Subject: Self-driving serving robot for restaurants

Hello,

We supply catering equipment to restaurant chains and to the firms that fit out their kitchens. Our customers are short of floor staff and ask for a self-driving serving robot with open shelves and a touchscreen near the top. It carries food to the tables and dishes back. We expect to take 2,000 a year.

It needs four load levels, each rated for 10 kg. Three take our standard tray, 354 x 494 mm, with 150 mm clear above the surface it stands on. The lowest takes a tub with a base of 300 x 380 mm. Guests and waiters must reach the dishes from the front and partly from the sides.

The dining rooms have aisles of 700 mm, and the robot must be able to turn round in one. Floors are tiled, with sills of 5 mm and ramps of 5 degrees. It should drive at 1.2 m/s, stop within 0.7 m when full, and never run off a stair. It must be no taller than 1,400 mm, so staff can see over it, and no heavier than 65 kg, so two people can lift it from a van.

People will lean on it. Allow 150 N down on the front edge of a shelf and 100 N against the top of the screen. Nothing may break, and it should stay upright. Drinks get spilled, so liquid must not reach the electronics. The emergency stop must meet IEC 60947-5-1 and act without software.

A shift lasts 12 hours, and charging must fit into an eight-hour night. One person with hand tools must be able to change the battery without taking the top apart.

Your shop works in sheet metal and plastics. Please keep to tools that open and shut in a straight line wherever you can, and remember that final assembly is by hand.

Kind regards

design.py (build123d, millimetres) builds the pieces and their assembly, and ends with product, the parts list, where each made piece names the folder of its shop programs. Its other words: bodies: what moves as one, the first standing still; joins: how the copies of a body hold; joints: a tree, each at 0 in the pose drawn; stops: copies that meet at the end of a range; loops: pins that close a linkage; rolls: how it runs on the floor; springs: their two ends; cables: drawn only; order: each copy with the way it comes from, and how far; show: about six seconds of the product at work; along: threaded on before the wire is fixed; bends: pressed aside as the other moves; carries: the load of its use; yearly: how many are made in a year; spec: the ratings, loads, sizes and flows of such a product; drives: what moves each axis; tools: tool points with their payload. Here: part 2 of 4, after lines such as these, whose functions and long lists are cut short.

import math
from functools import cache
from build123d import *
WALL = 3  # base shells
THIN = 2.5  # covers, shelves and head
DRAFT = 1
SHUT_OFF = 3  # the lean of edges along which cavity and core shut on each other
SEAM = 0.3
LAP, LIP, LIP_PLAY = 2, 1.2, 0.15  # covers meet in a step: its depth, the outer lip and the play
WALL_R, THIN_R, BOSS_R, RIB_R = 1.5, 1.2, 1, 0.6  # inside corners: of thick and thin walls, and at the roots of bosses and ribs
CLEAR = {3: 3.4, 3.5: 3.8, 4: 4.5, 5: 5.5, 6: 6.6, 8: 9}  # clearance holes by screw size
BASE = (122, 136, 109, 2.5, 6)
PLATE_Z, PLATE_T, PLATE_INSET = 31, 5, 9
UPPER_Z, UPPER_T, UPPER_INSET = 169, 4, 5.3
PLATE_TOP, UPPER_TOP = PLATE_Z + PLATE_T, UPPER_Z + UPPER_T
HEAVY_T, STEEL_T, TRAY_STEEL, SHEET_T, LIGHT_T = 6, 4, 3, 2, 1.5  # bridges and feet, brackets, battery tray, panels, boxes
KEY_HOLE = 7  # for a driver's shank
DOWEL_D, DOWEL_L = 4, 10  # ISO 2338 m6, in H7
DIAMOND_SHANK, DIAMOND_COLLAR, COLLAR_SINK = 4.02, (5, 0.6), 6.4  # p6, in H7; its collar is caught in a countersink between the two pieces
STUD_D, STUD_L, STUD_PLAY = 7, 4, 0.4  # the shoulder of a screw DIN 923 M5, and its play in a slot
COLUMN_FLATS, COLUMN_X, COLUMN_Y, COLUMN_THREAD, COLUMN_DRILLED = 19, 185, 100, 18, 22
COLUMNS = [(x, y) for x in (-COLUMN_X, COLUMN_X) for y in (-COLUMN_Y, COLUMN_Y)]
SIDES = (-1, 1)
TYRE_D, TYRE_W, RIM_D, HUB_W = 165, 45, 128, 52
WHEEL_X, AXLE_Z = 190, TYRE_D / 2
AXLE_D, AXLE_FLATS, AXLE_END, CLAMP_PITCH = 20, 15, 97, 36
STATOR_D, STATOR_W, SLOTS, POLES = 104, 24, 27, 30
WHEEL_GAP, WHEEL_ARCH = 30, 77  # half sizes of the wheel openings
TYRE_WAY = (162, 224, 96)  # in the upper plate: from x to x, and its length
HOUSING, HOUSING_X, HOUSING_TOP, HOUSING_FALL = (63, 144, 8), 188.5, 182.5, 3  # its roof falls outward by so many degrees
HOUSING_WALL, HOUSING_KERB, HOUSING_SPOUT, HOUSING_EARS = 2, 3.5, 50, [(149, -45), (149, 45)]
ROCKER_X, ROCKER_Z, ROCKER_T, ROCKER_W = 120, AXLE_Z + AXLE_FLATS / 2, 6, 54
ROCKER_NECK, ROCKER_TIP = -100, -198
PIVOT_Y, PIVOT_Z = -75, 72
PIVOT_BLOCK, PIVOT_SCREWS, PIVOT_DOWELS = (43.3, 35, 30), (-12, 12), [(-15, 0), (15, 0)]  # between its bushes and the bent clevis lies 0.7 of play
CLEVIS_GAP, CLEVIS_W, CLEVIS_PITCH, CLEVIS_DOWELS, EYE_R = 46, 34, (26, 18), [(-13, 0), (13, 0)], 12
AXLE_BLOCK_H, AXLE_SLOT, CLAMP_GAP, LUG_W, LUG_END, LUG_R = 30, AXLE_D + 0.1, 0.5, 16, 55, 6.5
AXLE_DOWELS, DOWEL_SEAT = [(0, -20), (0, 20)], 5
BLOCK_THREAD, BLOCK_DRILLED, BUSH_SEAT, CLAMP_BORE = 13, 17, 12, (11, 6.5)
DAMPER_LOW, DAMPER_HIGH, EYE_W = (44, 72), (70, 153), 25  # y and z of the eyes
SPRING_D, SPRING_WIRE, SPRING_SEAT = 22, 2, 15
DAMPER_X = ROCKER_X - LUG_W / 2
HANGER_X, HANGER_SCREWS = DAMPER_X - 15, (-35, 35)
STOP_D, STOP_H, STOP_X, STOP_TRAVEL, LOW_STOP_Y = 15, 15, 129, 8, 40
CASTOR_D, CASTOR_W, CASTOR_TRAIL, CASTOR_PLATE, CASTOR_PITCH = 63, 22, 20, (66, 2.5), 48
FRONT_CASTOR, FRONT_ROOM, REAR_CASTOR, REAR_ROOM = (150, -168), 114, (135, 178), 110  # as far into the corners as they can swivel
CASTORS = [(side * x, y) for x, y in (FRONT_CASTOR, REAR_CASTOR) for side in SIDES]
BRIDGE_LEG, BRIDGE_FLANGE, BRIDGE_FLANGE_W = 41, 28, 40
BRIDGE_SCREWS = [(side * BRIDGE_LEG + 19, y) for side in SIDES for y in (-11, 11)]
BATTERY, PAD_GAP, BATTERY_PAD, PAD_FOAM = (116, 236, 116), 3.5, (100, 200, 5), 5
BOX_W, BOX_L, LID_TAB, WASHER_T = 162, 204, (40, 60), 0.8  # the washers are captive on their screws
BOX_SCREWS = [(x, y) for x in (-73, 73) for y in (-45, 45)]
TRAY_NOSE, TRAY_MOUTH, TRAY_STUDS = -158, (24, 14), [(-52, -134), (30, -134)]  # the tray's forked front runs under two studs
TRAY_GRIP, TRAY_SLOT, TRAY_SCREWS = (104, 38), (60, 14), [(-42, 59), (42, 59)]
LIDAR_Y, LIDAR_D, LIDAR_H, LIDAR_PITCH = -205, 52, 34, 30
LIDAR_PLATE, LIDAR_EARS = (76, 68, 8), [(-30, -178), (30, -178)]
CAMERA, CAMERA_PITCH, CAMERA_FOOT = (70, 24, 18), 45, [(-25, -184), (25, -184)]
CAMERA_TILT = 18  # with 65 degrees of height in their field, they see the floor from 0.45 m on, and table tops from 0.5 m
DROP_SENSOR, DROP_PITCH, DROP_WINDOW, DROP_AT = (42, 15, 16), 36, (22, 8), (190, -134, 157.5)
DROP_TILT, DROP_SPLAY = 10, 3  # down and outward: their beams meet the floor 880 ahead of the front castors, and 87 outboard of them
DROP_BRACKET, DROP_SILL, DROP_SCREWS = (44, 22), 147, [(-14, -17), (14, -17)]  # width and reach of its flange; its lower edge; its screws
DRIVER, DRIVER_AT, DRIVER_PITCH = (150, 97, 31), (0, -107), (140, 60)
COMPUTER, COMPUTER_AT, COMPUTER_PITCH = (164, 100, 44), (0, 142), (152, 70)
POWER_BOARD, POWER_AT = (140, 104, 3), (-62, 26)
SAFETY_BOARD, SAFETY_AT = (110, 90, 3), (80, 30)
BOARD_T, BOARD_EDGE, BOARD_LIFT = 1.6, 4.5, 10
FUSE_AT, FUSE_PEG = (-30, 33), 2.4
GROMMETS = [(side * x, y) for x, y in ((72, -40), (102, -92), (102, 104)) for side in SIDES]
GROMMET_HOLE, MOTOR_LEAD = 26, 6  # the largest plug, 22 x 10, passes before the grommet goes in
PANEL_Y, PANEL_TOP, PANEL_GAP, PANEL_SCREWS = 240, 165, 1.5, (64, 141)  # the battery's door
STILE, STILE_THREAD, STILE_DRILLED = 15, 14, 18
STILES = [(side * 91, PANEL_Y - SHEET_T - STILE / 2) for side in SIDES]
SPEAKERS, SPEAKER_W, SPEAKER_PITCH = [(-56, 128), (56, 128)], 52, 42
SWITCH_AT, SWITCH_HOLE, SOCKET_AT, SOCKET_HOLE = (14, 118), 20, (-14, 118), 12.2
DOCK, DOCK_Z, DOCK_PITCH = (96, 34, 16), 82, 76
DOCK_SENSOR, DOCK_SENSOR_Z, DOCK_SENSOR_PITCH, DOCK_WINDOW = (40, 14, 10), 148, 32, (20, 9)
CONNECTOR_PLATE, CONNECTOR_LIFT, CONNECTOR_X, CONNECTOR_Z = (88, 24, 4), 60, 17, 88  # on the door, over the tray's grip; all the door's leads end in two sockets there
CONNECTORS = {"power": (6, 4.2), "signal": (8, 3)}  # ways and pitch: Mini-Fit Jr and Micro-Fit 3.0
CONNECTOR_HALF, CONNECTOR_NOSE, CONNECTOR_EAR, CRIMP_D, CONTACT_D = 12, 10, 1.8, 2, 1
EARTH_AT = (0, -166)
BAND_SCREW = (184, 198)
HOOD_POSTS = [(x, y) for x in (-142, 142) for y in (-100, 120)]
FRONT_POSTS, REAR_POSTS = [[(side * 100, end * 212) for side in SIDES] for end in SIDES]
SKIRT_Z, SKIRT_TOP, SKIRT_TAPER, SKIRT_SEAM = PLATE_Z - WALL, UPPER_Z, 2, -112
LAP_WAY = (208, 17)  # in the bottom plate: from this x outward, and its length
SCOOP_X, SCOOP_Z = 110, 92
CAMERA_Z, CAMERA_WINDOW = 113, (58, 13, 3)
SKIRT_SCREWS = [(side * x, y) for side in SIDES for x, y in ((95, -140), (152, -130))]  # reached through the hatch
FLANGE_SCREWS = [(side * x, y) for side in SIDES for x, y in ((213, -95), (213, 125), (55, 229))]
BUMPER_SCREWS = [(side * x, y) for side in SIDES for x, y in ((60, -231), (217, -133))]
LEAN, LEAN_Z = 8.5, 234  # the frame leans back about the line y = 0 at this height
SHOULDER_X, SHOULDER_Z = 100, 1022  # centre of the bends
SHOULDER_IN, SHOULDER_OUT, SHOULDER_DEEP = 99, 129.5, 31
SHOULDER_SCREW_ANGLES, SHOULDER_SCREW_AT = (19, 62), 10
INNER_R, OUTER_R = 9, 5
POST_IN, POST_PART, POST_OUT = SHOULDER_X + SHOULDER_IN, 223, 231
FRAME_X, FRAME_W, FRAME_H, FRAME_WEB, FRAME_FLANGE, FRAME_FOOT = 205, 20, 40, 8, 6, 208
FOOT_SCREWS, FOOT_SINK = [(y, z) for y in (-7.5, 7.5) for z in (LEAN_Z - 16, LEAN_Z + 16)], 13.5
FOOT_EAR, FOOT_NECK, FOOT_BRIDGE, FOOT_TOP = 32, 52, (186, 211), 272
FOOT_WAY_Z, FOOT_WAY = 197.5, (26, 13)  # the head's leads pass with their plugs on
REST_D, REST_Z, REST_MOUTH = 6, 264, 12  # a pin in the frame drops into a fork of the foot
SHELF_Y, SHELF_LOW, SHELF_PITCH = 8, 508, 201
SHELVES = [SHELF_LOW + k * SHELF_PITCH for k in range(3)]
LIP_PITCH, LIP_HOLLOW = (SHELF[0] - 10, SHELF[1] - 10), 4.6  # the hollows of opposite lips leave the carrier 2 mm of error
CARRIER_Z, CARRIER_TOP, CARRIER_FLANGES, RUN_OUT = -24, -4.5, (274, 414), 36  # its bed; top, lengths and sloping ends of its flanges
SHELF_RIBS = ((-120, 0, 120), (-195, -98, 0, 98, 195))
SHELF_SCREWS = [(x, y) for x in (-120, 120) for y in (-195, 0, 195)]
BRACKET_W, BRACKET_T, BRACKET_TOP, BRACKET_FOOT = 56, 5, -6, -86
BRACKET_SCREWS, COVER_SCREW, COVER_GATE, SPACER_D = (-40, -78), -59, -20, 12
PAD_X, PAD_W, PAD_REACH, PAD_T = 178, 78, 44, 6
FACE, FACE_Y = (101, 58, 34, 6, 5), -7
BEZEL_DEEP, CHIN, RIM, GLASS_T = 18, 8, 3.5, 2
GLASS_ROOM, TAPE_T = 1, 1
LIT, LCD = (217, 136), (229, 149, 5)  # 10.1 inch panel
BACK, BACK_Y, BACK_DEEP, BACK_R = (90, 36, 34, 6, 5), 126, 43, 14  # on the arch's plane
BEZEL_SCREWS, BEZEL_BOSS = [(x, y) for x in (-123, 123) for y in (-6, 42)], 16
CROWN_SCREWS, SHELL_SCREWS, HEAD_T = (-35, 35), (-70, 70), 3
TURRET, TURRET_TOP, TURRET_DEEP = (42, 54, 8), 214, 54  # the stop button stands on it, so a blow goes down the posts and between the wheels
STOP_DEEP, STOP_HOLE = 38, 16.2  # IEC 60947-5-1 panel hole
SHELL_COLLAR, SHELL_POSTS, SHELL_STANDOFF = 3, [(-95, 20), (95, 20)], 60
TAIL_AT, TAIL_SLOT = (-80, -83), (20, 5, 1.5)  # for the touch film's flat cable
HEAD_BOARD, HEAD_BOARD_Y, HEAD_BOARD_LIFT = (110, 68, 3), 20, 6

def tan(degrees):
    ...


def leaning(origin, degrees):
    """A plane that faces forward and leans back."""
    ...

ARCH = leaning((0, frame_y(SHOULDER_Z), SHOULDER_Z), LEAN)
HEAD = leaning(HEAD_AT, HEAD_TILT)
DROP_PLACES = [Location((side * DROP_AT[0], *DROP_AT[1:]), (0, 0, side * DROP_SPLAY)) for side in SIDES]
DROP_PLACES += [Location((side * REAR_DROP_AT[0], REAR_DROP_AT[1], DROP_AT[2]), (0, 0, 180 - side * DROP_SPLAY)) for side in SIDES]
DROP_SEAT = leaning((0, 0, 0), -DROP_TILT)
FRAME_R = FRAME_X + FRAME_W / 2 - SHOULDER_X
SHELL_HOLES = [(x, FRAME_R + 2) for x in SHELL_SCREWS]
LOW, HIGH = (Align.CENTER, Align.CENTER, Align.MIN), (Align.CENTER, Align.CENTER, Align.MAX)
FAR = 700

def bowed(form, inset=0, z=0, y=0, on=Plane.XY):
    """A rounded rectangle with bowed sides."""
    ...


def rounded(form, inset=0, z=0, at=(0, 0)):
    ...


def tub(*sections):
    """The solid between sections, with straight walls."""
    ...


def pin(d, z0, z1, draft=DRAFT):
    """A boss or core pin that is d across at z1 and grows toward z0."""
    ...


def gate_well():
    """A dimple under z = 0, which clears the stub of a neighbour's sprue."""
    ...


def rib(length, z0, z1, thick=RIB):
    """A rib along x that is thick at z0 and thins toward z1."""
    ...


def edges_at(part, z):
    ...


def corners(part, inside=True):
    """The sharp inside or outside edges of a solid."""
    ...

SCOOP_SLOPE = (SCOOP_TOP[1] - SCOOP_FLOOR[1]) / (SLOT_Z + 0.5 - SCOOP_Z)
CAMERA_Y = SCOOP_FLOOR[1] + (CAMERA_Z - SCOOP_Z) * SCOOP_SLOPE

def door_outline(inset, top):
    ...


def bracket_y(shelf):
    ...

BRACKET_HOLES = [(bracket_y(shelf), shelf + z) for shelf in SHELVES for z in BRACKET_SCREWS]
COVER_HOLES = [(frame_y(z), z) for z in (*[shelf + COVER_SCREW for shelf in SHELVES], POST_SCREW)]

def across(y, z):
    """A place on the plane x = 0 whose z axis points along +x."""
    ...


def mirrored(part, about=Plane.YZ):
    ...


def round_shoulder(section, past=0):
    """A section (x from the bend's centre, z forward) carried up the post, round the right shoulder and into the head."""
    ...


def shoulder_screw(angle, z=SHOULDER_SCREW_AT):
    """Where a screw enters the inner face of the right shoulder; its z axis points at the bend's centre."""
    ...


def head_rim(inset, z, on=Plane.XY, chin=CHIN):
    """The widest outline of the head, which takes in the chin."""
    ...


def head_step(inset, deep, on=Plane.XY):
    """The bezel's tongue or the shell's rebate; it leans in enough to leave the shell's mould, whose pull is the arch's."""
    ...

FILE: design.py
def make_display_tape():
    """Black foam, adhesive on both faces: it beds the glass on the bezel and carries the panel by its border."""
    with BuildPart() as tape:
        with BuildSketch():
            add(bowed(FACE, RIM + SEAM, 0, FACE_Y))
            RectangleRounded(*LIT, 1, mode=Mode.SUBTRACT)
            add(rounded(TAIL_SLOT, at=TAIL_AT), mode=Mode.SUBTRACT)
        extrude(amount=TAPE_T)
    return tape.part


HEAD_ON_ARCH = Plane(ARCH.location.inverse() * HEAD.location)


STOP_PLANE = Plane((0, TURRET_TOP, -STOP_DEEP), x_dir=(1, 0, 0), z_dir=(0, 1, -tan(DRAFT)))


def turret(wall):
    at = (0, TURRET_TOP - TURRET[1] / 2)
    with BuildPart() as body:
        add(tub(*[rounded(TURRET, wall - (z + STOP_DEEP) * tan(DRAFT), z, at) for z in (wall - TURRET_DEEP, -10)]))
        fillet(edges_at(body.part, wall - TURRET_DEEP), 4 - wall)
    return body.part


def stop_hole(out):
    """Through the turret's top, and so far out."""
    with BuildPart() as hole:
        with BuildSketch(Plane.XZ.offset(THIN + 1 - TURRET_TOP)):
            with Locations((0, -STOP_DEEP)):
                Circle(STOP_HOLE / 2)
        extrude(amount=-THIN - 1 - out)
    return hole.part


@cache
def head_shell_body(wall=0):
    with BuildPart() as body:
        rim = head_rim(1.05 * wall, -BEZEL_DEEP - (0.1 if wall else SEAM), HEAD_ON_ARCH)
        collar = head_rim(1.05 * wall + SHELL_COLLAR * tan(8), 0.2 * wall - BEZEL_DEEP - SEAM - SHELL_COLLAR, HEAD_ON_ARCH)
        add(tub(rim, collar, bowed(BACK, 0.85 * wall, wall - BACK_DEEP, BACK_Y)))
        fillet(edges_at(body.part, wall - BACK_DEEP), BACK_R - wall)
        add(turret(wall))
        if not wall:
            fillet(corners(body.part), THIN_R)
    return body.part


def shoulder_notch():
    with BuildSketch() as section:
        floor, top = -SHOULDER_DEEP - 0.7, 60
        lean = (top - floor) * tan(SHUT_OFF)
        Polygon((SHOULDER_IN - lean, top), (SHOULDER_IN, floor), (SHOULDER_OUT, floor), (SHOULDER_OUT + lean, top), align=None)
        fillet(section.vertices().group_by(Axis.Y)[0], OUTER_R + 2)
    return round_shoulder(section.face(), 1)


SHELL_SEAT = -BEZEL_BOSS - HEAD_T - SHELL_STANDOFF


def shell_wells(d, start, floor):
    """From the back down to the standoffs on the head's bracket; their floors lie square to the screws."""
    with BuildPart() as wells:
        for x, y in SHELL_POSTS:
            at = HEAD_ON_ARCH.from_local_coords((x, y, SHELL_SEAT - THIN))
            with Locations((at.X, at.Y)):
                add(pin(d, start, at.Z + 2 * THIN))
        split(bisect_by=HEAD_ON_ARCH.offset(SHELL_SEAT - floor), keep=Keep.BOTTOM)
    return wells.part


def make_head_shell():
    """On the arch's plane., but for its sides."""
    with BuildPart() as shell:
        add(head_shell_body())
        add(head_shell_body(THIN), mode=Mode.SUBTRACT)
        add(head_step(LIP, LAP + SEAM, HEAD_ON_ARCH), mode=Mode.SUBTRACT)
        add(shell_wells(15, 1 - BACK_DEEP, 0))  # these screws hold the seam shut, however the bracket is bent
        add(shell_wells(11, -1 - BACK_DEEP, THIN), mode=Mode.SUBTRACT)
        add(shell_wells(CLEAR[4] + 0.5, -1 - BACK_DEEP, -1), mode=Mode.SUBTRACT)
        add([shoulder_notch(), mirrored(shoulder_notch())], mode=Mode.SUBTRACT)
        with Locations(*SHELL_HOLES):  # screw wells down to the frame
            add(pin(13, 1 - BACK_DEEP, -FRAME_H / 2))
            add(pin(9, -1 - BACK_DEEP, -FRAME_H / 2 - THIN), mode=Mode.SUBTRACT)
            Cylinder(CLEAR[4] / 2, 2 * FAR, mode=Mode.SUBTRACT)
        with BuildPart(mode=Mode.PRIVATE) as ribs:  # they take a blow on the stop button to the frame
            low = FRAME_R - FRAME_W / 2
            with Locations(*[Location((side * (TURRET[0] / 2 + 3), (low + TURRET_TOP) / 2), (0, 0, 90)) for side in SIDES]):
                add(rib(TURRET_TOP - low, 1 - BACK_DEEP, -FRAME_H / 2 - SEAM, 1.6))
            add(head_shell_body(THIN / 2), mode=Mode.INTERSECT)
        add(ribs.part)
        fillet([e for e in corners(shell.part) if e.is_closed or abs(e.center().Z + BACK_DEEP - THIN) < 0.01], RIB_R)
        add(stop_hole(1), mode=Mode.SUBTRACT)
    return shell.part


# ---------------------------------------------------------------- chassis


def folded(points, t):
    """The section of a bent sheet about its middle line; the inner radius is one thickness."""
    line = [Vector(p) for p in points]
    normals = [(b - a).normalized().rotate(Axis.Z, 90) for a, b in zip(line, line[1:])]
    shifts = [(m + n) * (t / 2 / (1 + m.dot(n))) for m, n in zip(normals[:1] + normals, normals + normals[-1:])]
    with BuildSketch() as section:
        Polygon(*[p - s for p, s in zip(line, shifts)], *[p + s for p, s in zip(line, shifts)][::-1], align=None)
        for p, s, m, n in zip(line[1:], shifts[1:], normals, normals[1:]):
            inward = s if m.cross(n).Z > 0 else -s
            fillet(section.vertices().sort_by_distance(p - inward)[0], 2 * t)
            fillet(section.vertices().sort_by_distance(p + inward)[0], t)
    return section.face()


def grid(at, pitch):
    return [(at[0] + i * pitch[0] / 2, at[1] + j * pitch[1] / 2) for i in SIDES for j in SIDES]


def board_holes(board, at=(0, 0)):
    """In the corners, and in the middle of the long sides of a large board."""
    w, length = board[0] - 2 * BOARD_EDGE, board[1] - 2 * BOARD_EDGE
    return grid(at, (w, length)) + (grid(at, (0, length))[:2] if w > 120 else [])


PIVOTS = [(side * ROCKER_X, PIVOT_Y) for side in SIDES]
CLEVIS_HOLES = [p for at in PIVOTS for p in grid(at, CLEVIS_PITCH)]
PLATE_DOWELS = [(x + u, y + v) for x, y in PIVOTS for u, v in CLEVIS_DOWELS]
PLATE_DIAMONDS = PLATE_DOWELS[1::2]
ROCKER_DOWELS = AXLE_DOWELS + [(x, y + PIVOT_Y) for x, y in PIVOT_DOWELS]
BRIDGE_HOLES = [(side * (REAR_CASTOR[0] + x), REAR_CASTOR[1] + y) for side in SIDES for x, y in BRIDGE_SCREWS]
HOUSING_HOLES = [(side * x, y) for side in SIDES for x, y in HOUSING_EARS]
DROP_HOLES = [tuple((place * Pos(at)).position)[:2] for place in DROP_PLACES for at in DROP_SCREWS]
LOW_STOPS = [(side * ROCKER_X, LOW_STOP_Y) for side in SIDES]
HANGER_HOLES = [(side * HANGER_X, y) for side in SIDES for y in HANGER_SCREWS]
BAND_HOLES = grid((0, 0), (2 * BAND_SCREW[0], 2 * BAND_SCREW[1]))
UNIT_HOLES = grid(DRIVER_AT, DRIVER_PITCH) + grid(COMPUTER_AT, COMPUTER_PITCH)
LIDAR_HOLES = grid((0, LIDAR_Y), (LIDAR_PITCH, LIDAR_PITCH))
BOARD_HOLES = board_holes(POWER_BOARD, POWER_AT) + board_holes(SAFETY_BOARD, SAFETY_AT)
CASTOR_HOLES = grid((0, 0), (CASTOR_PITCH, CASTOR_PITCH))
CLAMP_HOLES = grid((0, 0), (CLAMP_PITCH, CLAMP_PITCH))
CLAMP_SCREWS = [(side * ROCKER_X + x, y) for side in SIDES for x, y in CLAMP_HOLES]


def make_bottom_plate():
    with BuildPart() as plate:
        with BuildSketch():
            add(bowed(BASE, WALL + 1))  # its front edge backs the skirt behind the bumper
            split(bisect_by=Plane.XZ.offset(6 - SKIRT_SEAM), keep=Keep.TOP)
            add(bowed(BASE, PLATE_INSET))
            for side, (x, y) in zip(SIDES, CASTORS[2:]):  # the rear castors' openings run out at the corners
                with Locations(Location((x, y), (0, 0, -side * 20))):
                    Rectangle(REAR_ROOM - 20, REAR_ROOM, align=(Align.CENTER, Align.MIN), mode=Mode.SUBTRACT)
            with GridLocations(2 * (WHEEL_X + WHEEL_GAP), 0, 2, 1):
                RectangleRounded(4 * WHEEL_GAP, 2 * WHEEL_ARCH, 10, mode=Mode.SUBTRACT)
            with Locations((0, SKIRT_SEAM - 2.5)), GridLocations(2 * (LAP_WAY[0] + WHEEL_GAP), 0, 2, 1):  # the rear skirt's laps pass here
                RectangleRounded(2 * WHEEL_GAP, LAP_WAY[1], 3, mode=Mode.SUBTRACT)
            passing = ((FRONT_ROOM, CASTORS[:2]), (REAR_ROOM, CASTORS[2:]), (CLEAR[8], COLUMNS), (CLEAR[5], STILES), (CLAMP_BORE[0] + 2, CLAMP_SCREWS))
            tapped = ((5, CLEVIS_HOLES + TRAY_STUDS + BUMPER_SCREWS), (4, CAMERA_FOOT + LOW_STOPS + FLANGE_SCREWS + [EARTH_AT]))
            for d, places in (*passing, *tapped, (DOWEL_D, PLATE_DOWELS)):
                with Locations(*places):
                    Circle(d / 2, mode=Mode.SUBTRACT)
        extrude(amount=PLATE_T)
        with Locations(*[(x, y, PLATE_T) for x, y in PLATE_DIAMONDS]):
            CounterSinkHole(DOWEL_D / 2, COLLAR_SINK / 2, PLATE_T, 90)
    return plate.part


def make_upper_plate():
    with BuildPart() as plate:
        with BuildSketch():
            add(bowed(BASE, UPPER_INSET))
            inner, outer, length = TYRE_WAY
            with GridLocations(inner + outer, 0, 2, 1):  # the tyres rise into these, and the housings' roofs drain through their outer edge
                RectangleRounded(outer - inner, length, 8, mode=Mode.SUBTRACT)
            passing = ((LIDAR_D + 0.6, [(0, LIDAR_Y)]), (GROMMET_HOLE, GROMMETS), (CLEAR[8], COLUMNS), (CLEAR[5], STILES + BRIDGE_HOLES), (CLEAR[4], HANGER_HOLES + SKIRT_SCREWS), (CLEAR[3], DROP_HOLES))
            tapped = ((4, HOOD_POSTS + FRONT_POSTS + REAR_POSTS + BAND_HOLES + UNIT_HOLES + LIDAR_EARS + HOUSING_HOLES), (3, BOARD_HOLES))
            for d, places in passing + tapped:
                with Locations(*places):
                    Circle(d / 2, mode=Mode.SUBTRACT)
        extrude(amount=UPPER_T)
    return plate.part


COLUMN_L = UPPER_Z - PLATE_TOP


def make_column():
    """Hexagon bar, which a spanner or gripper holds against its screws."""
    with BuildPart() as column:
        with BuildSketch():
            RegularPolygon(COLUMN_FLATS / 2, 6, major_radius=False)
        extrude(amount=COLUMN_L)
        with Locations(Pos(0, 0, COLUMN_L), Rot(180, 0, 0)):
            Hole(4, COLUMN_THREAD)
            Hole(3.4, COLUMN_DRILLED)
    return column.part


def make_door_stile():
    """Stands between the plates; the rear panel is screwed to it from behind."""
    with BuildPart() as stile:
        Box(STILE, STILE, COLUMN_L, align=LOW)
        with Locations(Pos(0, 0, COLUMN_L), Rot(180, 0, 0)):
            Hole(2.5, STILE_THREAD)
            Hole(2.1, STILE_DRILLED)
        with Locations(*[(0, 0, z - PLATE_TOP) for z in PANEL_SCREWS]):
            Cylinder(2, FAR, rotation=(90, 0, 0), mode=Mode.SUBTRACT)
    return stile.part


def housing_roof(rise=0):
    return Plane((HOUSING_X, 0, HOUSING_TOP + rise), x_dir=(0, 1, 0), z_dir=(tan(HOUSING_FALL), 0, 1))


def housing_body(inset, z, rise, keep=Keep.BOTTOM):
    """A drafted block from z to the roof, which is raised by so much."""
    far = HOUSING_TOP + (10 if keep == Keep.BOTTOM else -10)
    with BuildPart() as body:
        add(tub(rounded(HOUSING, inset, z, (HOUSING_X, 0)), rounded(HOUSING, inset + abs(far - z) * tan(DRAFT), far, (HOUSING_X, 0))))
        split(bisect_by=housing_roof(rise), keep=keep)
    return body.part


def make_wheel_housing():
    """Shuts the tyre's spray out of the electronics. Its roof catches what seeps past the nose's seal, and leads it to the floor outboard of the tyre. Drawn on the right."""
    with BuildPart() as housing:
        add(housing_body(0, UPPER_TOP, HOUSING_KERB))
        with BuildSketch(Plane.XY.offset(UPPER_TOP)):
            with Locations(*[(x + 4, y) for x, y in HOUSING_EARS]):
                RectangleRounded(20, 14, 4)
        extrude(amount=THIN, taper=DRAFT)
        add(housing_body(HOUSING_WALL, UPPER_TOP - 1, -HOUSING_WALL), mode=Mode.SUBTRACT)
        add(housing_body(HOUSING_WALL - 0.4, HOUSING_TOP + 10, 0, Keep.TOP), mode=Mode.SUBTRACT)
        fillet([e for e in corners(housing.part) if e.center().Z > UPPER_TOP + THIN + 1], HOUSING_WALL / 2)
        with BuildSketch(housing_roof()):
            with Locations((0, -HOUSING[0] / 2)):
                Rectangle(HOUSING_SPOUT, 20)
        extrude(amount=2 * HOUSING_KERB, taper=-5, mode=Mode.SUBTRACT)
        with Locations(*HOUSING_EARS):
            Cylinder(CLEAR[4] / 2, FAR, mode=Mode.SUBTRACT)
    return housing.part


def make_rocker():
    """Origin: on its underside, over the wheel's axle. Drawn on the right; the left one is turned over."""
    half, pad = (ROCKER_W - 1) / 2, CASTOR_PLATE[0] / 2 - 1
    x, y = FRONT_CASTOR[0] - ROCKER_X, FRONT_CASTOR[1]
    with BuildPart() as rocker:
        with BuildSketch() as outline:
            Polygon((half, half), (-half, half), (-half, y + pad), (x - pad, ROCKER_TIP), (x + pad, ROCKER_TIP), (x + pad, y + pad), (half, ROCKER_NECK), align=None)
            fillet(outline.vertices(), 6)
            with Locations(*CLAMP_HOLES, *[(x + u, y + v) for u, v in CASTOR_HOLES]):
                Circle(3, mode=Mode.SUBTRACT)
            with Locations(*[(0, PIVOT_Y + v) for v in PIVOT_SCREWS]):
                Circle(CLEAR[6] / 2, mode=Mode.SUBTRACT)
            with Locations(*ROCKER_DOWELS):
                Circle(DOWEL_D / 2, mode=Mode.SUBTRACT)
        extrude(amount=ROCKER_T)
    return rocker.part


def make_pivot_block():
    """Origin: the middle of its top."""
    with BuildPart() as block:
        Box(*PIVOT_BLOCK, align=HIGH)
        with Locations(across(0, PIVOT_Z - ROCKER_Z)):  # H7, for two flanged bushes 10 x 12
            Cylinder(BUSH_SEAT / 2, FAR, mode=Mode.SUBTRACT)
        chamfer(block.edges().filter_by(GeomType.CIRCLE), 0.5)
        with Locations(*[(0, y) for y in PIVOT_SCREWS]):
            Hole(3, BLOCK_THREAD)
            Hole(2.5, BLOCK_DRILLED)
        with Locations(*PIVOT_DOWELS):
            Hole(DOWEL_D / 2, DOWEL_SEAT + 1)
            Hole(DOWEL_D / 2 - 0.1, DOWEL_SEAT + 2)
        with Locations(PIVOT_DOWELS[1]):
            CounterSinkHole(DOWEL_D / 2, COLLAR_SINK / 2, DOWEL_SEAT, 90)
    return block.part


def make_axle_block():
    """Origin: the middle of its top, which stands a little off the rocker so that the screws clamp the axle's flats. The axle's shoulder stops on its outer face."""
    with BuildPart() as block:
        with BuildSketch() as outline:
            Rectangle(ROCKER_W, ROCKER_W)
            with Locations((0, LUG_END / 2)):  # lug for the damper
                Rectangle(LUG_W, LUG_END)
            fillet(outline.vertices().filter_by(lambda v: v.Y < LUG_END - 1 and abs(v.X) < LUG_W), LUG_R)
            fillet(outline.vertices().filter_by(lambda v: abs(v.X) > ROCKER_W / 2 - 1 or v.Y > LUG_END - 1), 2)
        extrude(amount=-AXLE_BLOCK_H)
        Box(FAR, AXLE_SLOT, AXLE_FLATS - CLAMP_GAP, align=HIGH, mode=Mode.SUBTRACT)
        with Locations(Pos(0, 0, -AXLE_BLOCK_H) * Rot(180, 0, 0)), Locations(*CLAMP_HOLES):  # screwed from below, through the bottom plate
            CounterBoreHole(CLEAR[6] / 2, CLAMP_BORE[0] / 2, CLAMP_BORE[1])
        with Locations(*AXLE_DOWELS):
            Hole(DOWEL_D / 2, DOWEL_SEAT + 1)
            Hole(DOWEL_D / 2 - 0.1, DOWEL_SEAT + 2)
        with Locations(AXLE_DOWELS[1]):
            CounterSinkHole(DOWEL_D / 2, COLLAR_SINK / 2, DOWEL_SEAT, 90)
        with Locations(across(DAMPER_LOW[0], DAMPER_LOW[1] - ROCKER_Z + CLAMP_GAP)):
            Cylinder(3, FAR, mode=Mode.SUBTRACT)
    return block.part


def make_clevis():
    """Origin: the middle of its underside."""
    half, eye_z = (CLEVIS_GAP + STEEL_T) / 2, PIVOT_Z - PLATE_TOP
    edge, top, knee = CLEVIS_W / 2, eye_z + EYE_R, 4 * STEEL_T
    with BuildPart() as clevis:
        extrude(Plane.XZ * folded([(-half, top + 1), (-half, STEEL_T / 2), (half, STEEL_T / 2), (half, top + 1)], STEEL_T), CLEVIS_W, both=True)
        with BuildSketch(Plane.YZ) as side:
            Polygon((-edge, -1), (edge, -1), (edge, knee), (EYE_R, top), (-EYE_R, top), (-edge, knee), align=None)
            fillet(side.vertices().filter_by(lambda v: v.Y > knee + 1), 10)
        extrude(amount=FAR, both=True, mode=Mode.INTERSECT)
        for way, d in ((-1, 10), (1, 8.2)):  # the pivot screw's shoulder, and its thread
            with Locations(Pos(way * half, 0, 0) * across(0, eye_z)):
                Cylinder(d / 2, 2 * STEEL_T, mode=Mode.SUBTRACT)
        for d, places in ((CLEAR[5], grid((0, 0), CLEVIS_PITCH)), (DOWEL_D, CLEVIS_DOWELS)):
            with Locations(*places):
                Cylinder(d / 2, 3 * STEEL_T, mode=Mode.SUBTRACT)
    return clevis.part


def make_castor_bridge():
    """Hangs under the upper plate, and leaves the battery's way free; both flanges point outboard. Origin: on the castor's plate, in its axis."""
    leg, bed, top = BRIDGE_LEG, HEAVY_T / 2, UPPER_Z - ROCKER_Z - HEAVY_T / 2
    wide, narrow = CASTOR_PLATE[0] / 2, BRIDGE_FLANGE_W / 2
    with BuildPart() as bridge:
        extrude(Plane.XZ * folded([(BRIDGE_FLANGE - leg, top), (-leg, top), (-leg, bed), (leg, bed), (leg, top), (leg + BRIDGE_FLANGE, top)], HEAVY_T), wide + 1, both=True)
        with BuildSketch(Plane.YZ):  # the legs narrow toward the flanges
            edge = [(wide, -1), (wide, bed + 12), (narrow, top - 12), (narrow, top + 5)]
            Polygon(*edge, *[(-y, z) for y, z in edge[::-1]], align=None)
        extrude(amount=FAR, both=True, mode=Mode.INTERSECT)
        fillet(bridge.edges().filter_by(Axis.Z).filter_by(lambda e: e.center().Z > top - 1), 6)
        for d, places, z in ((6, CASTOR_HOLES, bed), (5, BRIDGE_SCREWS, top)):
            with Locations(*[(x, y, z) for x, y in places]):
                Cylinder(d / 2, HEAVY_T + 1, mode=Mode.SUBTRACT)
    return bridge.part


HIGH_STOP_Z = ROCKER_Z + ROCKER_T + STOP_TRAVEL + STOP_H


def make_damper_hanger():
    """Hangs under the upper plate; it carries the damper's upper eye and the upper stop. Drawn on the right."""
    web, top, foot = DAMPER_X + STEEL_T / 2, UPPER_Z - STEEL_T / 2, HIGH_STOP_Z + STEEL_T / 2
    eye_y, eye_z = DAMPER_HIGH
    with BuildPart() as hanger:
        extrude(Plane.XZ * folded([(HANGER_X - 9, top), (web, top), (web, foot), (STOP_X + 10, foot)], STEEL_T), eye_y + 12, both=True)
        with BuildSketch(Plane.YZ):
            edge = [(20, HIGH_STOP_Z - 1), (20, foot + 10), (eye_y + 11, eye_z - 10), (eye_y + 11, top - 7), (46, top - 7), (46, UPPER_Z + 1)]
            Polygon(*edge, *[(-y, z) for y, z in edge[::-1]], align=None)
        extrude(amount=FAR, both=True, mode=Mode.INTERSECT)
        with Locations(*[across(side * eye_y, eye_z) for side in SIDES]):
            Cylinder(3.1, FAR, mode=Mode.SUBTRACT)
        with Locations(*[(HANGER_X, y) for y in HANGER_SCREWS], (STOP_X, 0)):
            Cylinder(2, FAR, mode=Mode.SUBTRACT)
    return hanger.part


def make_arch_foot():
    """Bridges two columns over the wheel. Drawn on the right."""
    web, ear = FRAME_X - HEAVY_T / 2, UPPER_TOP + HEAVY_T / 2
    inner, outer = COLUMN_Y - FOOT_EAR / 2, COLUMN_Y + FOOT_EAR / 2
    with BuildPart() as foot:
        extrude(Plane.XZ * folded([(COLUMN_X - 14, ear), (web, ear), (web, FOOT_TOP)], HEAVY_T), outer, both=True)
        with BuildSketch(Plane.YZ) as side:
            edge = [(inner, FOOT_BRIDGE[0]), (inner, UPPER_Z), (outer, UPPER_Z), (outer, FOOT_BRIDGE[1]), (FOOT_NECK / 2, FOOT_BRIDGE[1]), (FRAME_H / 2, FOOT_TOP)]
            Polygon(*edge, *[(-y, z) for y, z in edge[::-1]], align=None)
            fillet(side.vertices().filter_by(lambda v: v.Y > FOOT_BRIDGE[0] + 1), 4)
            with Locations((0, FOOT_WAY_Z)):  # cable way
                SlotOverall(*FOOT_WAY, mode=Mode.SUBTRACT)
            seat = REST_D / 2 + 0.1  # the fork carries the frame while its screws go in
            with Locations((0, REST_Z + 0.1)):
                Circle(seat, mode=Mode.SUBTRACT)
                Polygon((-seat, 0), (seat, 0), (REST_MOUTH / 2, FOOT_TOP - REST_Z), (-REST_MOUTH / 2, FOOT_TOP - REST_Z), align=None, mode=Mode.SUBTRACT)
        extrude(amount=FAR, mode=Mode.INTERSECT)
        with Locations(*[facing((FRAME_X - HEAVY_T, y, z), (-1, 0, 0)) for y, z in FOOT_SCREWS]):
            CounterSinkHole(CLEAR[6] / 2, FOOT_SINK / 2, counter_sink_angle=90)
        with Locations(*COLUMNS[2:]):
            Cylinder(CLEAR[8] / 2, FAR, mode=Mode.SUBTRACT)
    return foot.part

def make_battery_tray():
    """A drawer that leaves through the rear door. Origin: under the middle of the pack."""
    t, (grip_w, grip_h), (mouth_w, mouth_l) = TRAY_STEEL, TRAY_GRIP, TRAY_MOUTH
    back, slot = PANEL_Y - SHEET_T - t / 2, (STUD_D + STUD_PLAY) / 2
    with BuildPart() as tray:
        extrude(Plane.YZ * folded([(0, t / 2), (back, t / 2), (back, grip_h)], t), grip_w / 2, both=True)
        fillet(tray.edges().filter_by(Axis.Y).group_by(Axis.Z)[-1], 6)
        with BuildSketch():
            half = [(BOX_W / 2 - 10, TRAY_NOSE), (BOX_W / 2, TRAY_NOSE + 25), (BOX_W / 2, BOX_L / 2), (grip_w / 2, BOX_L / 2 + 30)]
            Polygon(*half, *[(-x, y) for x, y in half[::-1]], align=None)
            for x, y in TRAY_STUDS:  # forks: they lead it in, stop it and hold it down
                fork = [(slot, y), (slot, TRAY_NOSE + mouth_l), (mouth_w / 2, TRAY_NOSE)]
                Polygon(*[(x + u, v) for u, v in fork[::-1]], *[(x - u, v) for u, v in fork], align=None, mode=Mode.SUBTRACT)
                with Locations((x, y)):
                    Circle(slot, mode=Mode.SUBTRACT)
        extrude(amount=t)
        with Locations(*BOX_SCREWS):
            Cylinder(2, FAR, mode=Mode.SUBTRACT)
        with BuildSketch(Plane.XZ.offset(-back)):
            with Locations((0, TRAY_SCREWS[0][1] - PLATE_TOP)):  # it is pulled by this slot
                SlotOverall(*TRAY_SLOT)
            with Locations(*[(x, z - PLATE_TOP) for x, z in TRAY_SCREWS]):
                Circle(2)
        extrude(amount=t, both=True, mode=Mode.SUBTRACT)
    return tray.part


LID_H = BATTERY[2] + 2 * PAD_GAP


def make_battery_lid():
    """Origin: between its feet. A tab at each end keeps the pack from sliding."""
    side, top, foot = BATTERY[0] / 2 + 2.5 + LIGHT_T / 2, LID_H + LIGHT_T / 2, LIGHT_T / 2
    with BuildPart() as lid:
        half = [(side, top), (side, foot), (BOX_W / 2, foot)]
        extrude(Plane.XZ * folded([(-x, z) for x, z in half[::-1]] + half, LIGHT_T), BOX_L / 2, both=True)
        fillet(lid.edges().filter_by(Axis.Z).filter_by(lambda e: abs(e.center().X) > BOX_W / 2 - 1), 5)
        end, tip = BATTERY[1] / 2 + 2 + LIGHT_T / 2, top - LID_TAB[1]
        extrude(Plane.YZ * folded([(-end, tip), (-end, top), (end, top), (end, tip)], LIGHT_T), LID_TAB[0] / 2, both=True)
        with BuildSketch(Plane.YZ.offset(-FAR / 2)):  # vents
            with Locations((0, LID_H / 2)), GridLocations(36, 0, 5, 1):
                SlotOverall(70, 12, rotation=90)
        extrude(amount=FAR, mode=Mode.SUBTRACT)
        with Locations(*BOX_SCREWS):
            Cylinder(CLEAR[4] / 2, FAR, mode=Mode.SUBTRACT)
    return lid.part


def make_battery_pad():
    with BuildPart() as pad:
        extrude(rounded(BATTERY_PAD), PAD_FOAM)
    return pad.part


def make_lidar_plate():
    """Its two screws lie inside the hatch, so the lidar lifts out with the hood in place."""
    with BuildPart() as plate:
        with BuildSketch():
            add(rounded(LIDAR_PLATE, at=(0, LIDAR_Y)))
            for d, places in ((18, [(0, LIDAR_Y)]), (CLEAR[3], LIDAR_HOLES), (CLEAR[4], LIDAR_EARS)):
                with Locations(*places):
                    Circle(d / 2, mode=Mode.SUBTRACT)
        extrude(amount=SHEET_T)
    return plate.part


SCOOP_BACK = leaning((0, CAMERA_Y, CAMERA_Z), math.degrees(math.atan(SCOOP_SLOPE)))
CAMERA_TOP = SCOOP_BACK.from_local_coords((0, 15, -WALL - 0.6))  # the camera's upper front edge lies just behind the pocket's wall
CAMERA_SEAT = Plane(leaning(CAMERA_TOP, CAMERA_TILT).location * Pos(0, -CAMERA[1] / 2, -CAMERA[2]))
CAMERA_HOLES = [(side * SCOOP_X + end * CAMERA_PITCH / 2, 0) for side in SIDES for end in SIDES]


def make_camera_bracket():
    bar = 7
    knee, top = [CAMERA_SEAT.from_local_coords((0, v, -SHEET_T / 2)) for v in (-bar - 20, bar)]
    foot = PLATE_TOP + SHEET_T / 2
    with BuildPart() as bracket:
        extrude(Plane.YZ * folded([(CAMERA_FOOT[0][1] + 8, foot), (knee.Y, foot), (knee.Y, knee.Z), (top.Y, top.Z)], SHEET_T), 40, both=True)
        with BuildSketch(CAMERA_SEAT):
            RectangleRounded(2 * SCOOP_X + CAMERA[0], 2 * bar, 4)
            with Locations(*CAMERA_HOLES):
                Circle(CLEAR[3] / 2, mode=Mode.SUBTRACT)
        extrude(amount=-SHEET_T)
        with Locations(*[(x, y, foot) for x, y in CAMERA_FOOT]):
            Cylinder(CLEAR[4] / 2, 2 * SHEET_T, mode=Mode.SUBTRACT)
    return bracket.part


DROP_SENSOR_HOLES = [(side * DROP_PITCH / 2, 0) for side in SIDES]


def make_drop_sensor_bracket():
    """Hangs under the upper plate; in front it shuts its notch in the skirt. Origin: the middle of the sensor's face."""
    w, reach = DROP_BRACKET
    top = UPPER_Z - DROP_AT[2] - SHEET_T / 2
    leg = [(-SHEET_T / 2 / math.cos(math.radians(DROP_TILT)) - z * tan(DROP_TILT), z) for z in (top, DROP_SILL - DROP_AT[2] + 0.5)]
    with BuildPart() as bracket:
        extrude(Plane.YZ * folded([(-reach, top), *leg], SHEET_T), w / 2, both=True)
        with BuildSketch(DROP_SEAT):
            SlotOverall(*DROP_WINDOW)
            with Locations(*DROP_SENSOR_HOLES):
                Circle(CLEAR[3] / 2)
        extrude(amount=SHEET_T + 1, both=True, mode=Mode.SUBTRACT)
        with Locations(*[(x, y, top) for x, y in DROP_SCREWS]):
            Cylinder(1.5, 2 * SHEET_T, mode=Mode.SUBTRACT)
    return bracket.part


PANEL = Plane((0, PANEL_Y, 0), x_dir=(-1, 0, 0), z_dir=(0, 1, 0))
SPEAKER_HOLES = [p for at in SPEAKERS for p in grid(at, (SPEAKER_PITCH, SPEAKER_PITCH))]
DOCK_HOLES = [(side * DOCK_PITCH / 2, DOCK_Z) for side in SIDES]
DOCK_SENSOR_HOLES = [(side * DOCK_SENSOR_PITCH / 2, DOCK_SENSOR_Z) for side in SIDES]
PANEL_HOLES = [(x, z) for x, _ in STILES for z in PANEL_SCREWS]


def make_rear_panel():
    """The battery's door."""
    with BuildPart() as panel:
        with BuildSketch(PANEL) as outline:
            add(door_outline(PANEL_GAP, PANEL_TOP))
            fillet(outline.vertices().group_by(Axis.Y)[-1], 3)
            for x, z in SPEAKERS:  # grilles
                for k in range(-3, 4):
                    with Locations((x + 6 * k, z)):
                        SlotOverall(2 * math.sqrt(22**2 - (6 * k) ** 2), 3, rotation=90, mode=Mode.SUBTRACT)
            with Locations((0, DOCK_SENSOR_Z)):
                SlotOverall(*DOCK_WINDOW, mode=Mode.SUBTRACT)
            screws = ((CLEAR[4], DOCK_HOLES + PANEL_HOLES + TRAY_SCREWS), (CLEAR[3], SPEAKER_HOLES + DOCK_SENSOR_HOLES))
            for d, places in ((SWITCH_HOLE, [SWITCH_AT]), (SOCKET_HOLE, [SOCKET_AT]), (12, [(0, DOCK_Z)]), *screws):
                with Locations(*places):
                    Circle(d / 2, mode=Mode.SUBTRACT)
        extrude(amount=-SHEET_T)
    return panel.part


CONNECTOR_SEAT = Plane((0, PANEL_Y - SHEET_T - CONNECTOR_LIFT - LIGHT_T, CONNECTOR_Z), x_dir=(1, 0, 0), z_dir=(0, -1, 0))
CONNECTOR_AT = {kind: (side * CONNECTOR_X, 0) for kind, side in zip(CONNECTORS, SIDES)}
CONNECTOR_SCREWS = [(x, z - CONNECTOR_Z) for x, z in DOCK_HOLES]


def connector_size(kind):
    ways, pitch = CONNECTORS[kind]
    return ways / 2 * pitch + 3, 2 * pitch + 3


def make_connector_plate():
    """Stands off the door on the dock block's two studs. Origin: the middle of its front."""
    with BuildPart() as plate:
        with BuildSketch():
            add(rounded(CONNECTOR_PLATE))
            for kind, at in CONNECTOR_AT.items():
                w, h = connector_size(kind)
                with Locations(at):
                    Rectangle(w + 2 * CONNECTOR_EAR + 0.2, h + 0.2, mode=Mode.SUBTRACT)
                    with Locations((0, h / 2)):  # passes the catch
                        Rectangle(4, 2.6, mode=Mode.SUBTRACT)
            with Locations(*CONNECTOR_SCREWS):
                Circle(CLEAR[4] / 2, mode=Mode.SUBTRACT)
        extrude(amount=-LIGHT_T)
    return plate.part


def bare_board(board):
    with BuildPart() as pcb:
        with BuildSketch():
            RectangleRounded(*board)
            with Locations(*board_holes(board)):
                Circle(1.6, mode=Mode.SUBTRACT)
        extrude(amount=BOARD_T)
    return pcb.part


def make_power_board():
    with BuildPart() as pcb:
        add(bare_board(POWER_BOARD))
        with Locations(FUSE_AT):  # for the peg of the blade fuse's holder
            Hole(FUSE_PEG / 2)
    return pcb.part


def make_safety_board():
    return bare_board(SAFETY_BOARD)


# ---------------------------------------------------------------- arch frame and what it carries

FRAME_LEG = (SHOULDER_Z - FRAME_FOOT) / math.cos(math.radians(LEAN))
CHANNEL = [(u, side * v) for side in SIDES for u, v in [(-FRAME_W / 2, FRAME_H / 2), (FRAME_W / 2, FRAME_H / 2), (FRAME_W / 2, FRAME_H / 2 - FRAME_FLANGE), (FRAME_WEB - FRAME_W / 2, FRAME_H / 2 - FRAME_FLANGE)][::-side]]


def facing(point, direction):
    """A place whose z axis points that way."""
    return Plane(point, z_dir=direction).location


def on_web(x, places):
    """Places (y, z) at that distance from the middle on both posts, facing inward."""
    return [facing((side * x, y, z), (-side, 0, 0)) for side in SIDES for y, z in places]


SHOULDER_HOLES = [Rot(0, turn, 0) * shoulder_screw(angle, z * SHOULDER_SCREW_AT) for turn in (0, 180) for z in SIDES for angle in SHOULDER_SCREW_ANGLES]
REST_HOLES = [ARCH.location.inverse() * place for place in on_web(FRAME_X, [(0, REST_Z)])]


def frame_holes():
    """Size, mouth and depth of each hole in the frame, on the arch's plane; whole sizes are tapped."""
    back = ARCH.location.inverse()
    sunk = FRAME_X - SHOULDER_X - SHOULDER_IN - SHOULDER_SCREW_AT * tan(DRAFT)
    return [
        *[(d, back * place, FRAME_WEB) for d, places in ((6, FOOT_SCREWS), (5, BRACKET_HOLES), (CLEAR[3.5], COVER_HOLES)) for place in on_web(FRAME_X, places)],
        *[(3, place * Pos(0, 0, -sunk), FRAME_WEB) for place in SHOULDER_HOLES],
        *[(5, facing((x, FRAME_R - FRAME_W / 2, 0), (0, -1, 0)), FRAME_WEB) for x in CROWN_SCREWS],
        *[(4, facing((x, y, -FRAME_H / 2), (0, 0, -1)), FRAME_FLANGE) for x, y in SHELL_HOLES],
    ]


def make_arch_frame():
    """One channel, open to the outside, in which the cables lie. On the arch's plane."""
    x = SHOULDER_X + FRAME_R
    with BuildPart() as frame:
        with BuildLine() as path:
            FilletPolyline((x, -FRAME_LEG), (x, FRAME_R), (-x, FRAME_R), (-x, -FRAME_LEG), radius=FRAME_R)
        with BuildSketch(Plane.XZ.offset(FRAME_LEG)):
            with Locations((x, 0)):
                Polygon(*CHANNEL, align=None)
        sweep(path=path.wire())
        for d, place, depth in frame_holes() + [(REST_D, place, FRAME_WEB) for place in REST_HOLES]:
            with Locations(place * Pos(0, 0, -depth / 2)):
                Cylinder(d / 2, depth + 1, mode=Mode.SUBTRACT)
    return frame.part


PAD_PITCH = 2 * SHELF_PITCH * tan(LEAN)
PAD_TOP = CARRIER_Z - SHEET_T
PAD_HOLES = [(PAD_X - POST_IN, side * PAD_PITCH / 2) for side in SIDES]


def bracket_cores():
    """Its two screw holes, and between them the way to the post cover's screw."""
    holes = [*[(CLEAR[5], z) for z in BRACKET_SCREWS], (KEY_HOLE, COVER_SCREW)]
    return [across(0, z) * pin(d, -BRACKET_T - 1, FRAME_X - POST_IN + 1, 1.5) for d, z in holes]


def make_shelf_bracket(machined=True):
    """Origin: on the right post's inner face, at the height of the shelf's lips."""
    with BuildPart() as bracket:
        with BuildSketch(Plane.YZ):
            with Locations((0, (BRACKET_TOP + BRACKET_FOOT) / 2)):
                RectangleRounded(BRACKET_W, BRACKET_TOP - BRACKET_FOOT, 10)
            with Locations((0, PAD_TOP - PAD_T / 2 - 0.5)):
                RectangleRounded(PAD_W + 5, PAD_T + 8, 3)
        extrude(amount=-BRACKET_T, taper=3)
        for x, w, stock, foot in ((-BRACKET_T, PAD_W, 1, PAD_T + 0.6), (-PAD_REACH, PAD_W - 3, 0.3, PAD_T - 0.2)):  # pad, with stock and draft on top
            with BuildSketch(Plane.YZ.offset(x)):
                with Locations((0, PAD_TOP + (stock - foot) / 2)):
                    Rectangle(w, stock + foot)
        loft(ruled=True)
        for y in (-19, 19):  # gussets
            for x, w, h in ((1 - BRACKET_T, 4, 30), (-PAD_REACH + 14, 2.6, 2.5)):
                with BuildSketch(Plane.YZ.offset(x)):
                    with Locations((y, PAD_TOP - PAD_T + 2 - h / 2)):
                        Rectangle(w, h)
            loft(ruled=True)
        with Locations(*[across(0, z) for z in BRACKET_SCREWS]):  # spacers that bear on the frame, through the cover
            add(pin(SPACER_D - 0.4, 0, FRAME_X - POST_IN, 2))
        faces = bracket.faces().filter_by(Plane.YZ).sort_by(SortBy.AREA)[-2:]
        fillet([edge for face in faces for wire in face.inner_wires() for edge in wire.edges()], 0.6)
        add([*bracket_cores(), across(0, COVER_GATE) * gate_well()], mode=Mode.SUBTRACT)
        if machined:
            with Locations((-BRACKET_T, 0, PAD_TOP)):
                Box(PAD_REACH, 2 * PAD_W, 5, align=(Align.MAX, Align.CENTER, Align.MIN), mode=Mode.SUBTRACT)
            with Locations(*PAD_HOLES):
                Cylinder(2, FAR, mode=Mode.SUBTRACT)
    return bracket.part


def make_shelf_carrier():
    """Origin: the shelf's. Its four flanges stand in the shelf's lips. Five holes a side suit the three heights on the leaning posts."""
    floor, toe = CARRIER_Z - SHEET_T / 2, CARRIER_Z + 2 * SHEET_T
    xs, ys = SHELF_RIBS
    with BuildPart() as carrier:
        for plane, pitch, length in zip((Plane.XZ, Plane.YZ), LIP_PITCH, CARRIER_FLANGES[::-1]):
            extrude(plane * folded([(-pitch / 2, CARRIER_TOP), (-pitch / 2, floor), (pitch / 2, floor), (pitch / 2, CARRIER_TOP)], SHEET_T), length / 2, both=True)
        for plane, length in zip((Plane.XZ, Plane.YZ), CARRIER_FLANGES):  # the flanges run out under the shelf's low corners
            with BuildSketch(plane):
                Polygon((length / 2, toe), (length / 2, CARRIER_TOP), (length / 2 - RUN_OUT, CARRIER_TOP), align=None)
                mirror(about=Plane.YZ)
            extrude(amount=FAR, both=True, mode=Mode.SUBTRACT)
        with BuildSketch(Plane.XY.offset(CARRIER_Z)):  # the bed runs on across the corners
            x, y = [pitch / 2 - 3 * SHEET_T for pitch in LIP_PITCH]
            half = [(CARRIER_FLANGES[0] / 2, -y), (x, -CARRIER_FLANGES[1] / 2), (x, CARRIER_FLANGES[1] / 2), (CARRIER_FLANGES[0] / 2, y)]
            Polygon(*half, *[(-u, -v) for u, v in half], align=None)
        extrude(amount=-SHEET_T)
        with BuildSketch(Plane.XY.offset(CARRIER_Z)):
            with GridLocations(xs[-1], ys[-1], 2, 2):  # windows
                RectangleRounded(xs[-1] - 20, ys[-1] - 20, 15)
            with Locations(*SHELF_SCREWS):
                Circle(2)
            with Locations((0, bracket_y(SHELVES[1]) - SHELF_Y)), GridLocations(2 * PAD_X, PAD_PITCH / 2, 2, 5):
                Circle(CLEAR[4] / 2)
        extrude(amount=-SHEET_T, mode=Mode.SUBTRACT)
    return carrier.part


ARCH_ON_HEAD = Plane(HEAD.location.inverse() * ARCH.location)
CROWN_HOLES = [facing((x, FRAME_R - FRAME_W / 2 - HEAD_T, 0), (0, -1, 0)) for x in CROWN_SCREWS]
HEAD_BOARD_HOLES = board_holes(HEAD_BOARD, (0, HEAD_BOARD_Y))
DISPLAY_WAY = (80, HEAD_BOARD_Y + 11)


def make_head_bracket():
    """On the head's plane. Its foot lies under the crown of the frame."""
    face, low, top = -BEZEL_BOSS - HEAD_T / 2, BEZEL_SCREWS[0][1] - 11, HEAD_BOARD_Y + HEAD_BOARD[1] / 2 + 1
    end = ARCH_ON_HEAD.from_local_coords((0, FRAME_R - (FRAME_W + HEAD_T) / 2, -12))
    knee = end + ARCH_ON_HEAD.z_dir * ((face - end.Z) / ARCH_ON_HEAD.z_dir.Z)
    with BuildPart() as bracket:
        extrude(Plane.YZ * folded([(top, face), (knee.Y, face), (end.Y, end.Z)], HEAD_T), 55, both=True)
        with BuildSketch(Plane.XY.offset(-BEZEL_BOSS)):
            with Locations((0, (low + top) / 2)):
                RectangleRounded(2 * BEZEL_SCREWS[-1][0] + 14, top - low, 10)
        extrude(amount=-HEAD_T)
        with BuildSketch(Plane.XY.offset(-BEZEL_BOSS)):
            with Locations(DISPLAY_WAY, (TAIL_AT[0], DISPLAY_WAY[1])):  # for the flat cables of display and touch film
                SlotOverall(24, 10, rotation=90)
            with Locations(*BEZEL_SCREWS):
                Circle(CLEAR[3.5] / 2)
            with Locations(*HEAD_BOARD_HOLES):
                Circle(1.5)
            with Locations(*SHELL_POSTS):
                Circle(2)
        extrude(amount=-HEAD_T, mode=Mode.SUBTRACT)
        with Locations(*[ARCH_ON_HEAD.location * place for place in CROWN_HOLES]):
            Cylinder(CLEAR[5] / 2, 3 * HEAD_T, mode=Mode.SUBTRACT)
    return bracket.part




def turned(*profile):
    """A body of revolution about z from points (r, z)."""
    with BuildPart() as body:
        with BuildSketch(Plane.XZ):
            Polygon(*profile, align=None)
        revolve(axis=Axis.Z)
    return body.part


def ring(inner, outer, z0, z1):
    return turned((inner / 2, z0), (outer / 2, z0), (outer / 2, z1), (inner / 2, z1))


@cache
def stator_iron():
    with BuildPart() as iron:
        with BuildSketch():
            Circle(STATOR_D / 2)
            Circle(STATOR_D / 2 - 2.5, mode=Mode.SUBTRACT)
            with PolarLocations(STATOR_D / 2, SLOTS, 180 / SLOTS):
                Rectangle(8, 2, mode=Mode.SUBTRACT)
            with PolarLocations(STATOR_D / 2 - 10, SLOTS):
                Rectangle(17, 4.5)
            Circle(35)
            Circle(29, mode=Mode.SUBTRACT)
        extrude(amount=STATOR_W / 2, both=True)
    return iron.part


def make_motor_stator():
    """Origin: the wheel's middle; z points outboard. Laminations on a web, and the hollow axle with its two flats."""
    with BuildPart() as stator:
        add(turned((0, -AXLE_END), (AXLE_D / 2 - 0.5, -AXLE_END), (AXLE_D / 2, 0.5 - AXLE_END), (AXLE_D / 2, -13), (12, -13), (12, -3), (30, -2), (30, 2), (12, 3), (9.5, 13), (7.5, 13), (7.5, 22), (0, 22)))
        add(stator_iron())
        with Locations((0, 0, -AXLE_END)):
            with GridLocations(0, AXLE_FLATS + 5, 1, 2):
                Box(AXLE_D, 5, ROCKER_X + ROCKER_W / 2 - WHEEL_X + AXLE_END, align=LOW, mode=Mode.SUBTRACT)
            Cylinder(4.2, AXLE_END - 4, align=LOW, mode=Mode.SUBTRACT)
        with Locations((0, 0, -8)):
            Cylinder(3.5, 14, rotation=(0, 90, 0), align=LOW, mode=Mode.SUBTRACT)
    return stator.part


def make_motor_winding():
    with BuildPart() as winding:
        add(ring(72, STATOR_D - 7, -STATOR_W / 2 - 4, STATOR_W / 2 + 4))
        fillet(winding.edges().filter_by(GeomType.CIRCLE), 3)
        add(stator_iron(), mode=Mode.SUBTRACT)
        with GridLocations(0, 0, 1, 1), Locations((0, 0, -STATOR_W / 2 - 3), (0, 0, STATOR_W / 2 + 3)), PolarLocations(43, SLOTS, 180 / SLOTS):
            Box(20, 1.6, 6, mode=Mode.SUBTRACT)
    return winding.part


def make_motor_sensor_board():
    """The curved board with three Hall sensors."""
    with BuildPart() as board:
        with BuildSketch(Plane.XY.offset(-STATOR_W / 2 - 4)):
            SlotArc(CenterArc((0, 0), 42, -35, 70), 14)
        extrude(amount=-1.6)
        with Locations((0, 0, -STATOR_W / 2 - 5.6)), PolarLocations(45, 3, -2 * 360 / SLOTS, 6 * 360 / SLOTS):
            Box(3, 4, 1.5, align=HIGH)
    return board.part


def make_motor_rotor():
    """Hub, back iron and magnets."""
    gap, edge = STATOR_D / 2 + 0.6, TYRE_W / 2 - 2
    with BuildPart() as rotor:
        add(turned((0, 23), (16, 23), (16, 13), (20, 13), (22, 21), (gap + 3, 17.5), (gap + 3, -edge), (RIM_D / 2, -edge), (RIM_D / 2, edge), (gap, edge + 1), (24, HUB_W / 2), (0, HUB_W / 2)))
        with PolarLocations(gap + 1.7, POLES):
            Box(3.4, 9.6, STATOR_W)
    return rotor.part


def make_motor_cover():
    edge = TYRE_W / 2 - 2
    with BuildPart() as cover:
        add(turned((21, -13), (21, -25), (11, -25), (11, -HUB_W / 2 - 1), (27, -HUB_W / 2 - 1), (RIM_D / 2 - 1, -edge - 2.5), (RIM_D / 2 - 1, -edge), (25, -edge - 1), (25, -13)))
        with Locations((0, 0, -edge - 2)), PolarLocations(RIM_D / 2 - 5, 6):  # screw heads
            Cylinder(3, 2.6, align=HIGH)
    return cover.part


def make_motor_inner_bearing():
    """6004."""
    return ring(AXLE_D + 0.04, 42, -25, -13)


def make_motor_outer_bearing():
    """6002."""
    return ring(15.04, 32, 13, 22)


def make_tyre():
    with BuildPart() as tyre:
        add(ring(RIM_D, TYRE_D, -TYRE_W / 2, TYRE_W / 2))
        fillet(tyre.edges().filter_by(GeomType.CIRCLE).group_by(SortBy.RADIUS)[-1], 9)
        for z in (-7, 7):  # tread
            add(ring(TYRE_D - 4, TYRE_D + 2, z - 1, z + 1), mode=Mode.SUBTRACT)
        with Locations((0, 0, -TYRE_W / 2 + 6), (0, 0, TYRE_W / 2 - 6)), PolarLocations(TYRE_D / 2, 24):
            Box(7, 2.5, 13, mode=Mode.SUBTRACT)
    return tyre.part


CASTOR_AXLE = (0, CASTOR_TRAIL, CASTOR_D / 2 - ROCKER_Z)


def make_castor_plate():
    """Origin: the middle of its top."""
    size, t = CASTOR_PLATE
    with BuildPart() as plate:
        extrude(rounded((size, size, 7)), -t)
        with Locations(*CASTOR_HOLES):
            Hole(3.2)
        add(turned((0, -t), (17, -t), (21, -6.5), (4, -6.5), (4, -13.2), (6, -13.2), (5, -15), (0, -15)))  # upper race and king pin
    return plate.part


def make_castor_fork():
    _, trail, axle = CASTOR_AXLE
    with BuildPart() as fork:
        extrude(Plane.XZ * folded([(-14.25, -80), (-14.25, -11.75), (14.25, -11.75), (14.25, -80)], 2.5), 60, both=True)
        with BuildSketch(Plane.YZ):
            Polygon((-21, -10), (-21, -17), (trail - 7, axle - 5), (trail + 8, axle - 5), (trail + 8, axle + 6), (21, -10), align=None)
            with Locations((trail + 0.5, axle - 2)):
                Circle(8)
        extrude(amount=20, both=True, mode=Mode.INTERSECT)
        add(turned((0, -10.5), (22, -10.5), (21, -6.6), (0, -6.6)))  # lower race
        Cylinder(4.1, 30, mode=Mode.SUBTRACT)
        with BuildSketch(Plane.YZ):  # axle bolt
            with Locations((trail, axle)):
                RegularPolygon(5, 6, major_radius=False)
        extrude(amount=18, both=True)
        with Locations(across(trail, axle)):
            add(ring(6, 14, -13, 13), mode=Mode.SUBTRACT)
    return fork.part


def make_castor_wheel():
    with BuildPart() as wheel:
        with Locations(across(*CASTOR_AXLE[1:])):
            Cylinder(CASTOR_D / 2, CASTOR_W)
            fillet(wheel.edges().filter_by(GeomType.CIRCLE), 4)
            add([ring(16, CASTOR_D - 18, side * 7, side * CASTOR_W) for side in SIDES], mode=Mode.SUBTRACT)
            Cylinder(7, 25.6)
            Cylinder(3.1, FAR, mode=Mode.SUBTRACT)
    return wheel.part


DAMPER_L = math.dist(DAMPER_LOW, DAMPER_HIGH)


def damper_eye(z):
    with BuildPart() as eye:
        with Locations(across(0, z)):
            Cylinder(7, 12)
            Cylinder(6, EYE_W - 0.4)
            Cylinder(4.03, FAR, mode=Mode.SUBTRACT)
    return eye.part


def make_damper_body():
    """Origin: its lower eye."""
    with BuildPart() as body:
        add(turned((0, 5), (5, 5), (5, SPRING_SEAT - 3), (SPRING_D / 2 + 0.5, SPRING_SEAT - 3), (SPRING_D / 2 + 0.5, SPRING_SEAT), (8, SPRING_SEAT), (8, 54), (3.05, 54), (3.05, 14), (0, 14)))
        add(damper_eye(0))
    return body.part


def make_damper_rod():
    seat = DAMPER_L - SPRING_SEAT
    with BuildPart() as rod:
        add(turned((0, 32), (3, 32), (3, seat), (SPRING_D / 2 + 0.5, seat), (SPRING_D / 2 + 0.5, seat + 3), (5, seat + 3), (5, DAMPER_L - 5), (0, DAMPER_L - 5)))
        add(damper_eye(DAMPER_L))
    return rod.part


def make_damper_spring():
    return ring(SPRING_D - 2 * SPRING_WIRE, SPRING_D, 0, DAMPER_L - 2 * SPRING_SEAT)


def make_rubber_stop():
    """Origin: its seat; the stud points down."""
    return turned((0, -10), (2, -10), (2, 0), (STOP_D / 2, 0), (STOP_D / 2, 2), (STOP_D / 2 - 1, STOP_H), (0, STOP_H))


def make_bush():
    return turned((5.02, -9), (5.55, -9), (6, -8.2), (6, 0), (9, 0), (9, 1), (5.02, 1))


def make_grommet(hole=GROMMET_HOLE, panel=UPPER_T, bore=20):
    """Pushed in by its conical nose."""
    r = hole / 2
    return turned((bore / 2, 2), (r + 2.5, 2), (r + 2.5, 0), (r, 0), (r, -panel), (r + 0.7, -panel), (r - 0.7, -panel - 2), (bore / 2, -panel - 2))


def make_lead_grommet():
    """It grips a motor's lead, so that the rocker doesn't work at the plug."""
    return make_grommet(bore=MOTOR_LEAD)


def make_foot_grommet():
    """Oval and slit: it goes round the leads once they are through."""
    w, h = FOOT_WAY
    with BuildPart() as grommet:
        for more, z, length, taper in ((2, 0, 2, 0), (0, 0, -HEAVY_T, 0), (0.7, -HEAVY_T, -2, 35)):
            with BuildSketch(Plane.XY.offset(z)):
                SlotOverall(w + 2 * more, h + 2 * more)
            extrude(amount=length, taper=taper)
        with BuildSketch():
            SlotOverall(w - 4, h - 4)
        extrude(amount=2 * HEAVY_T, both=True, mode=Mode.SUBTRACT)
    return grommet.part
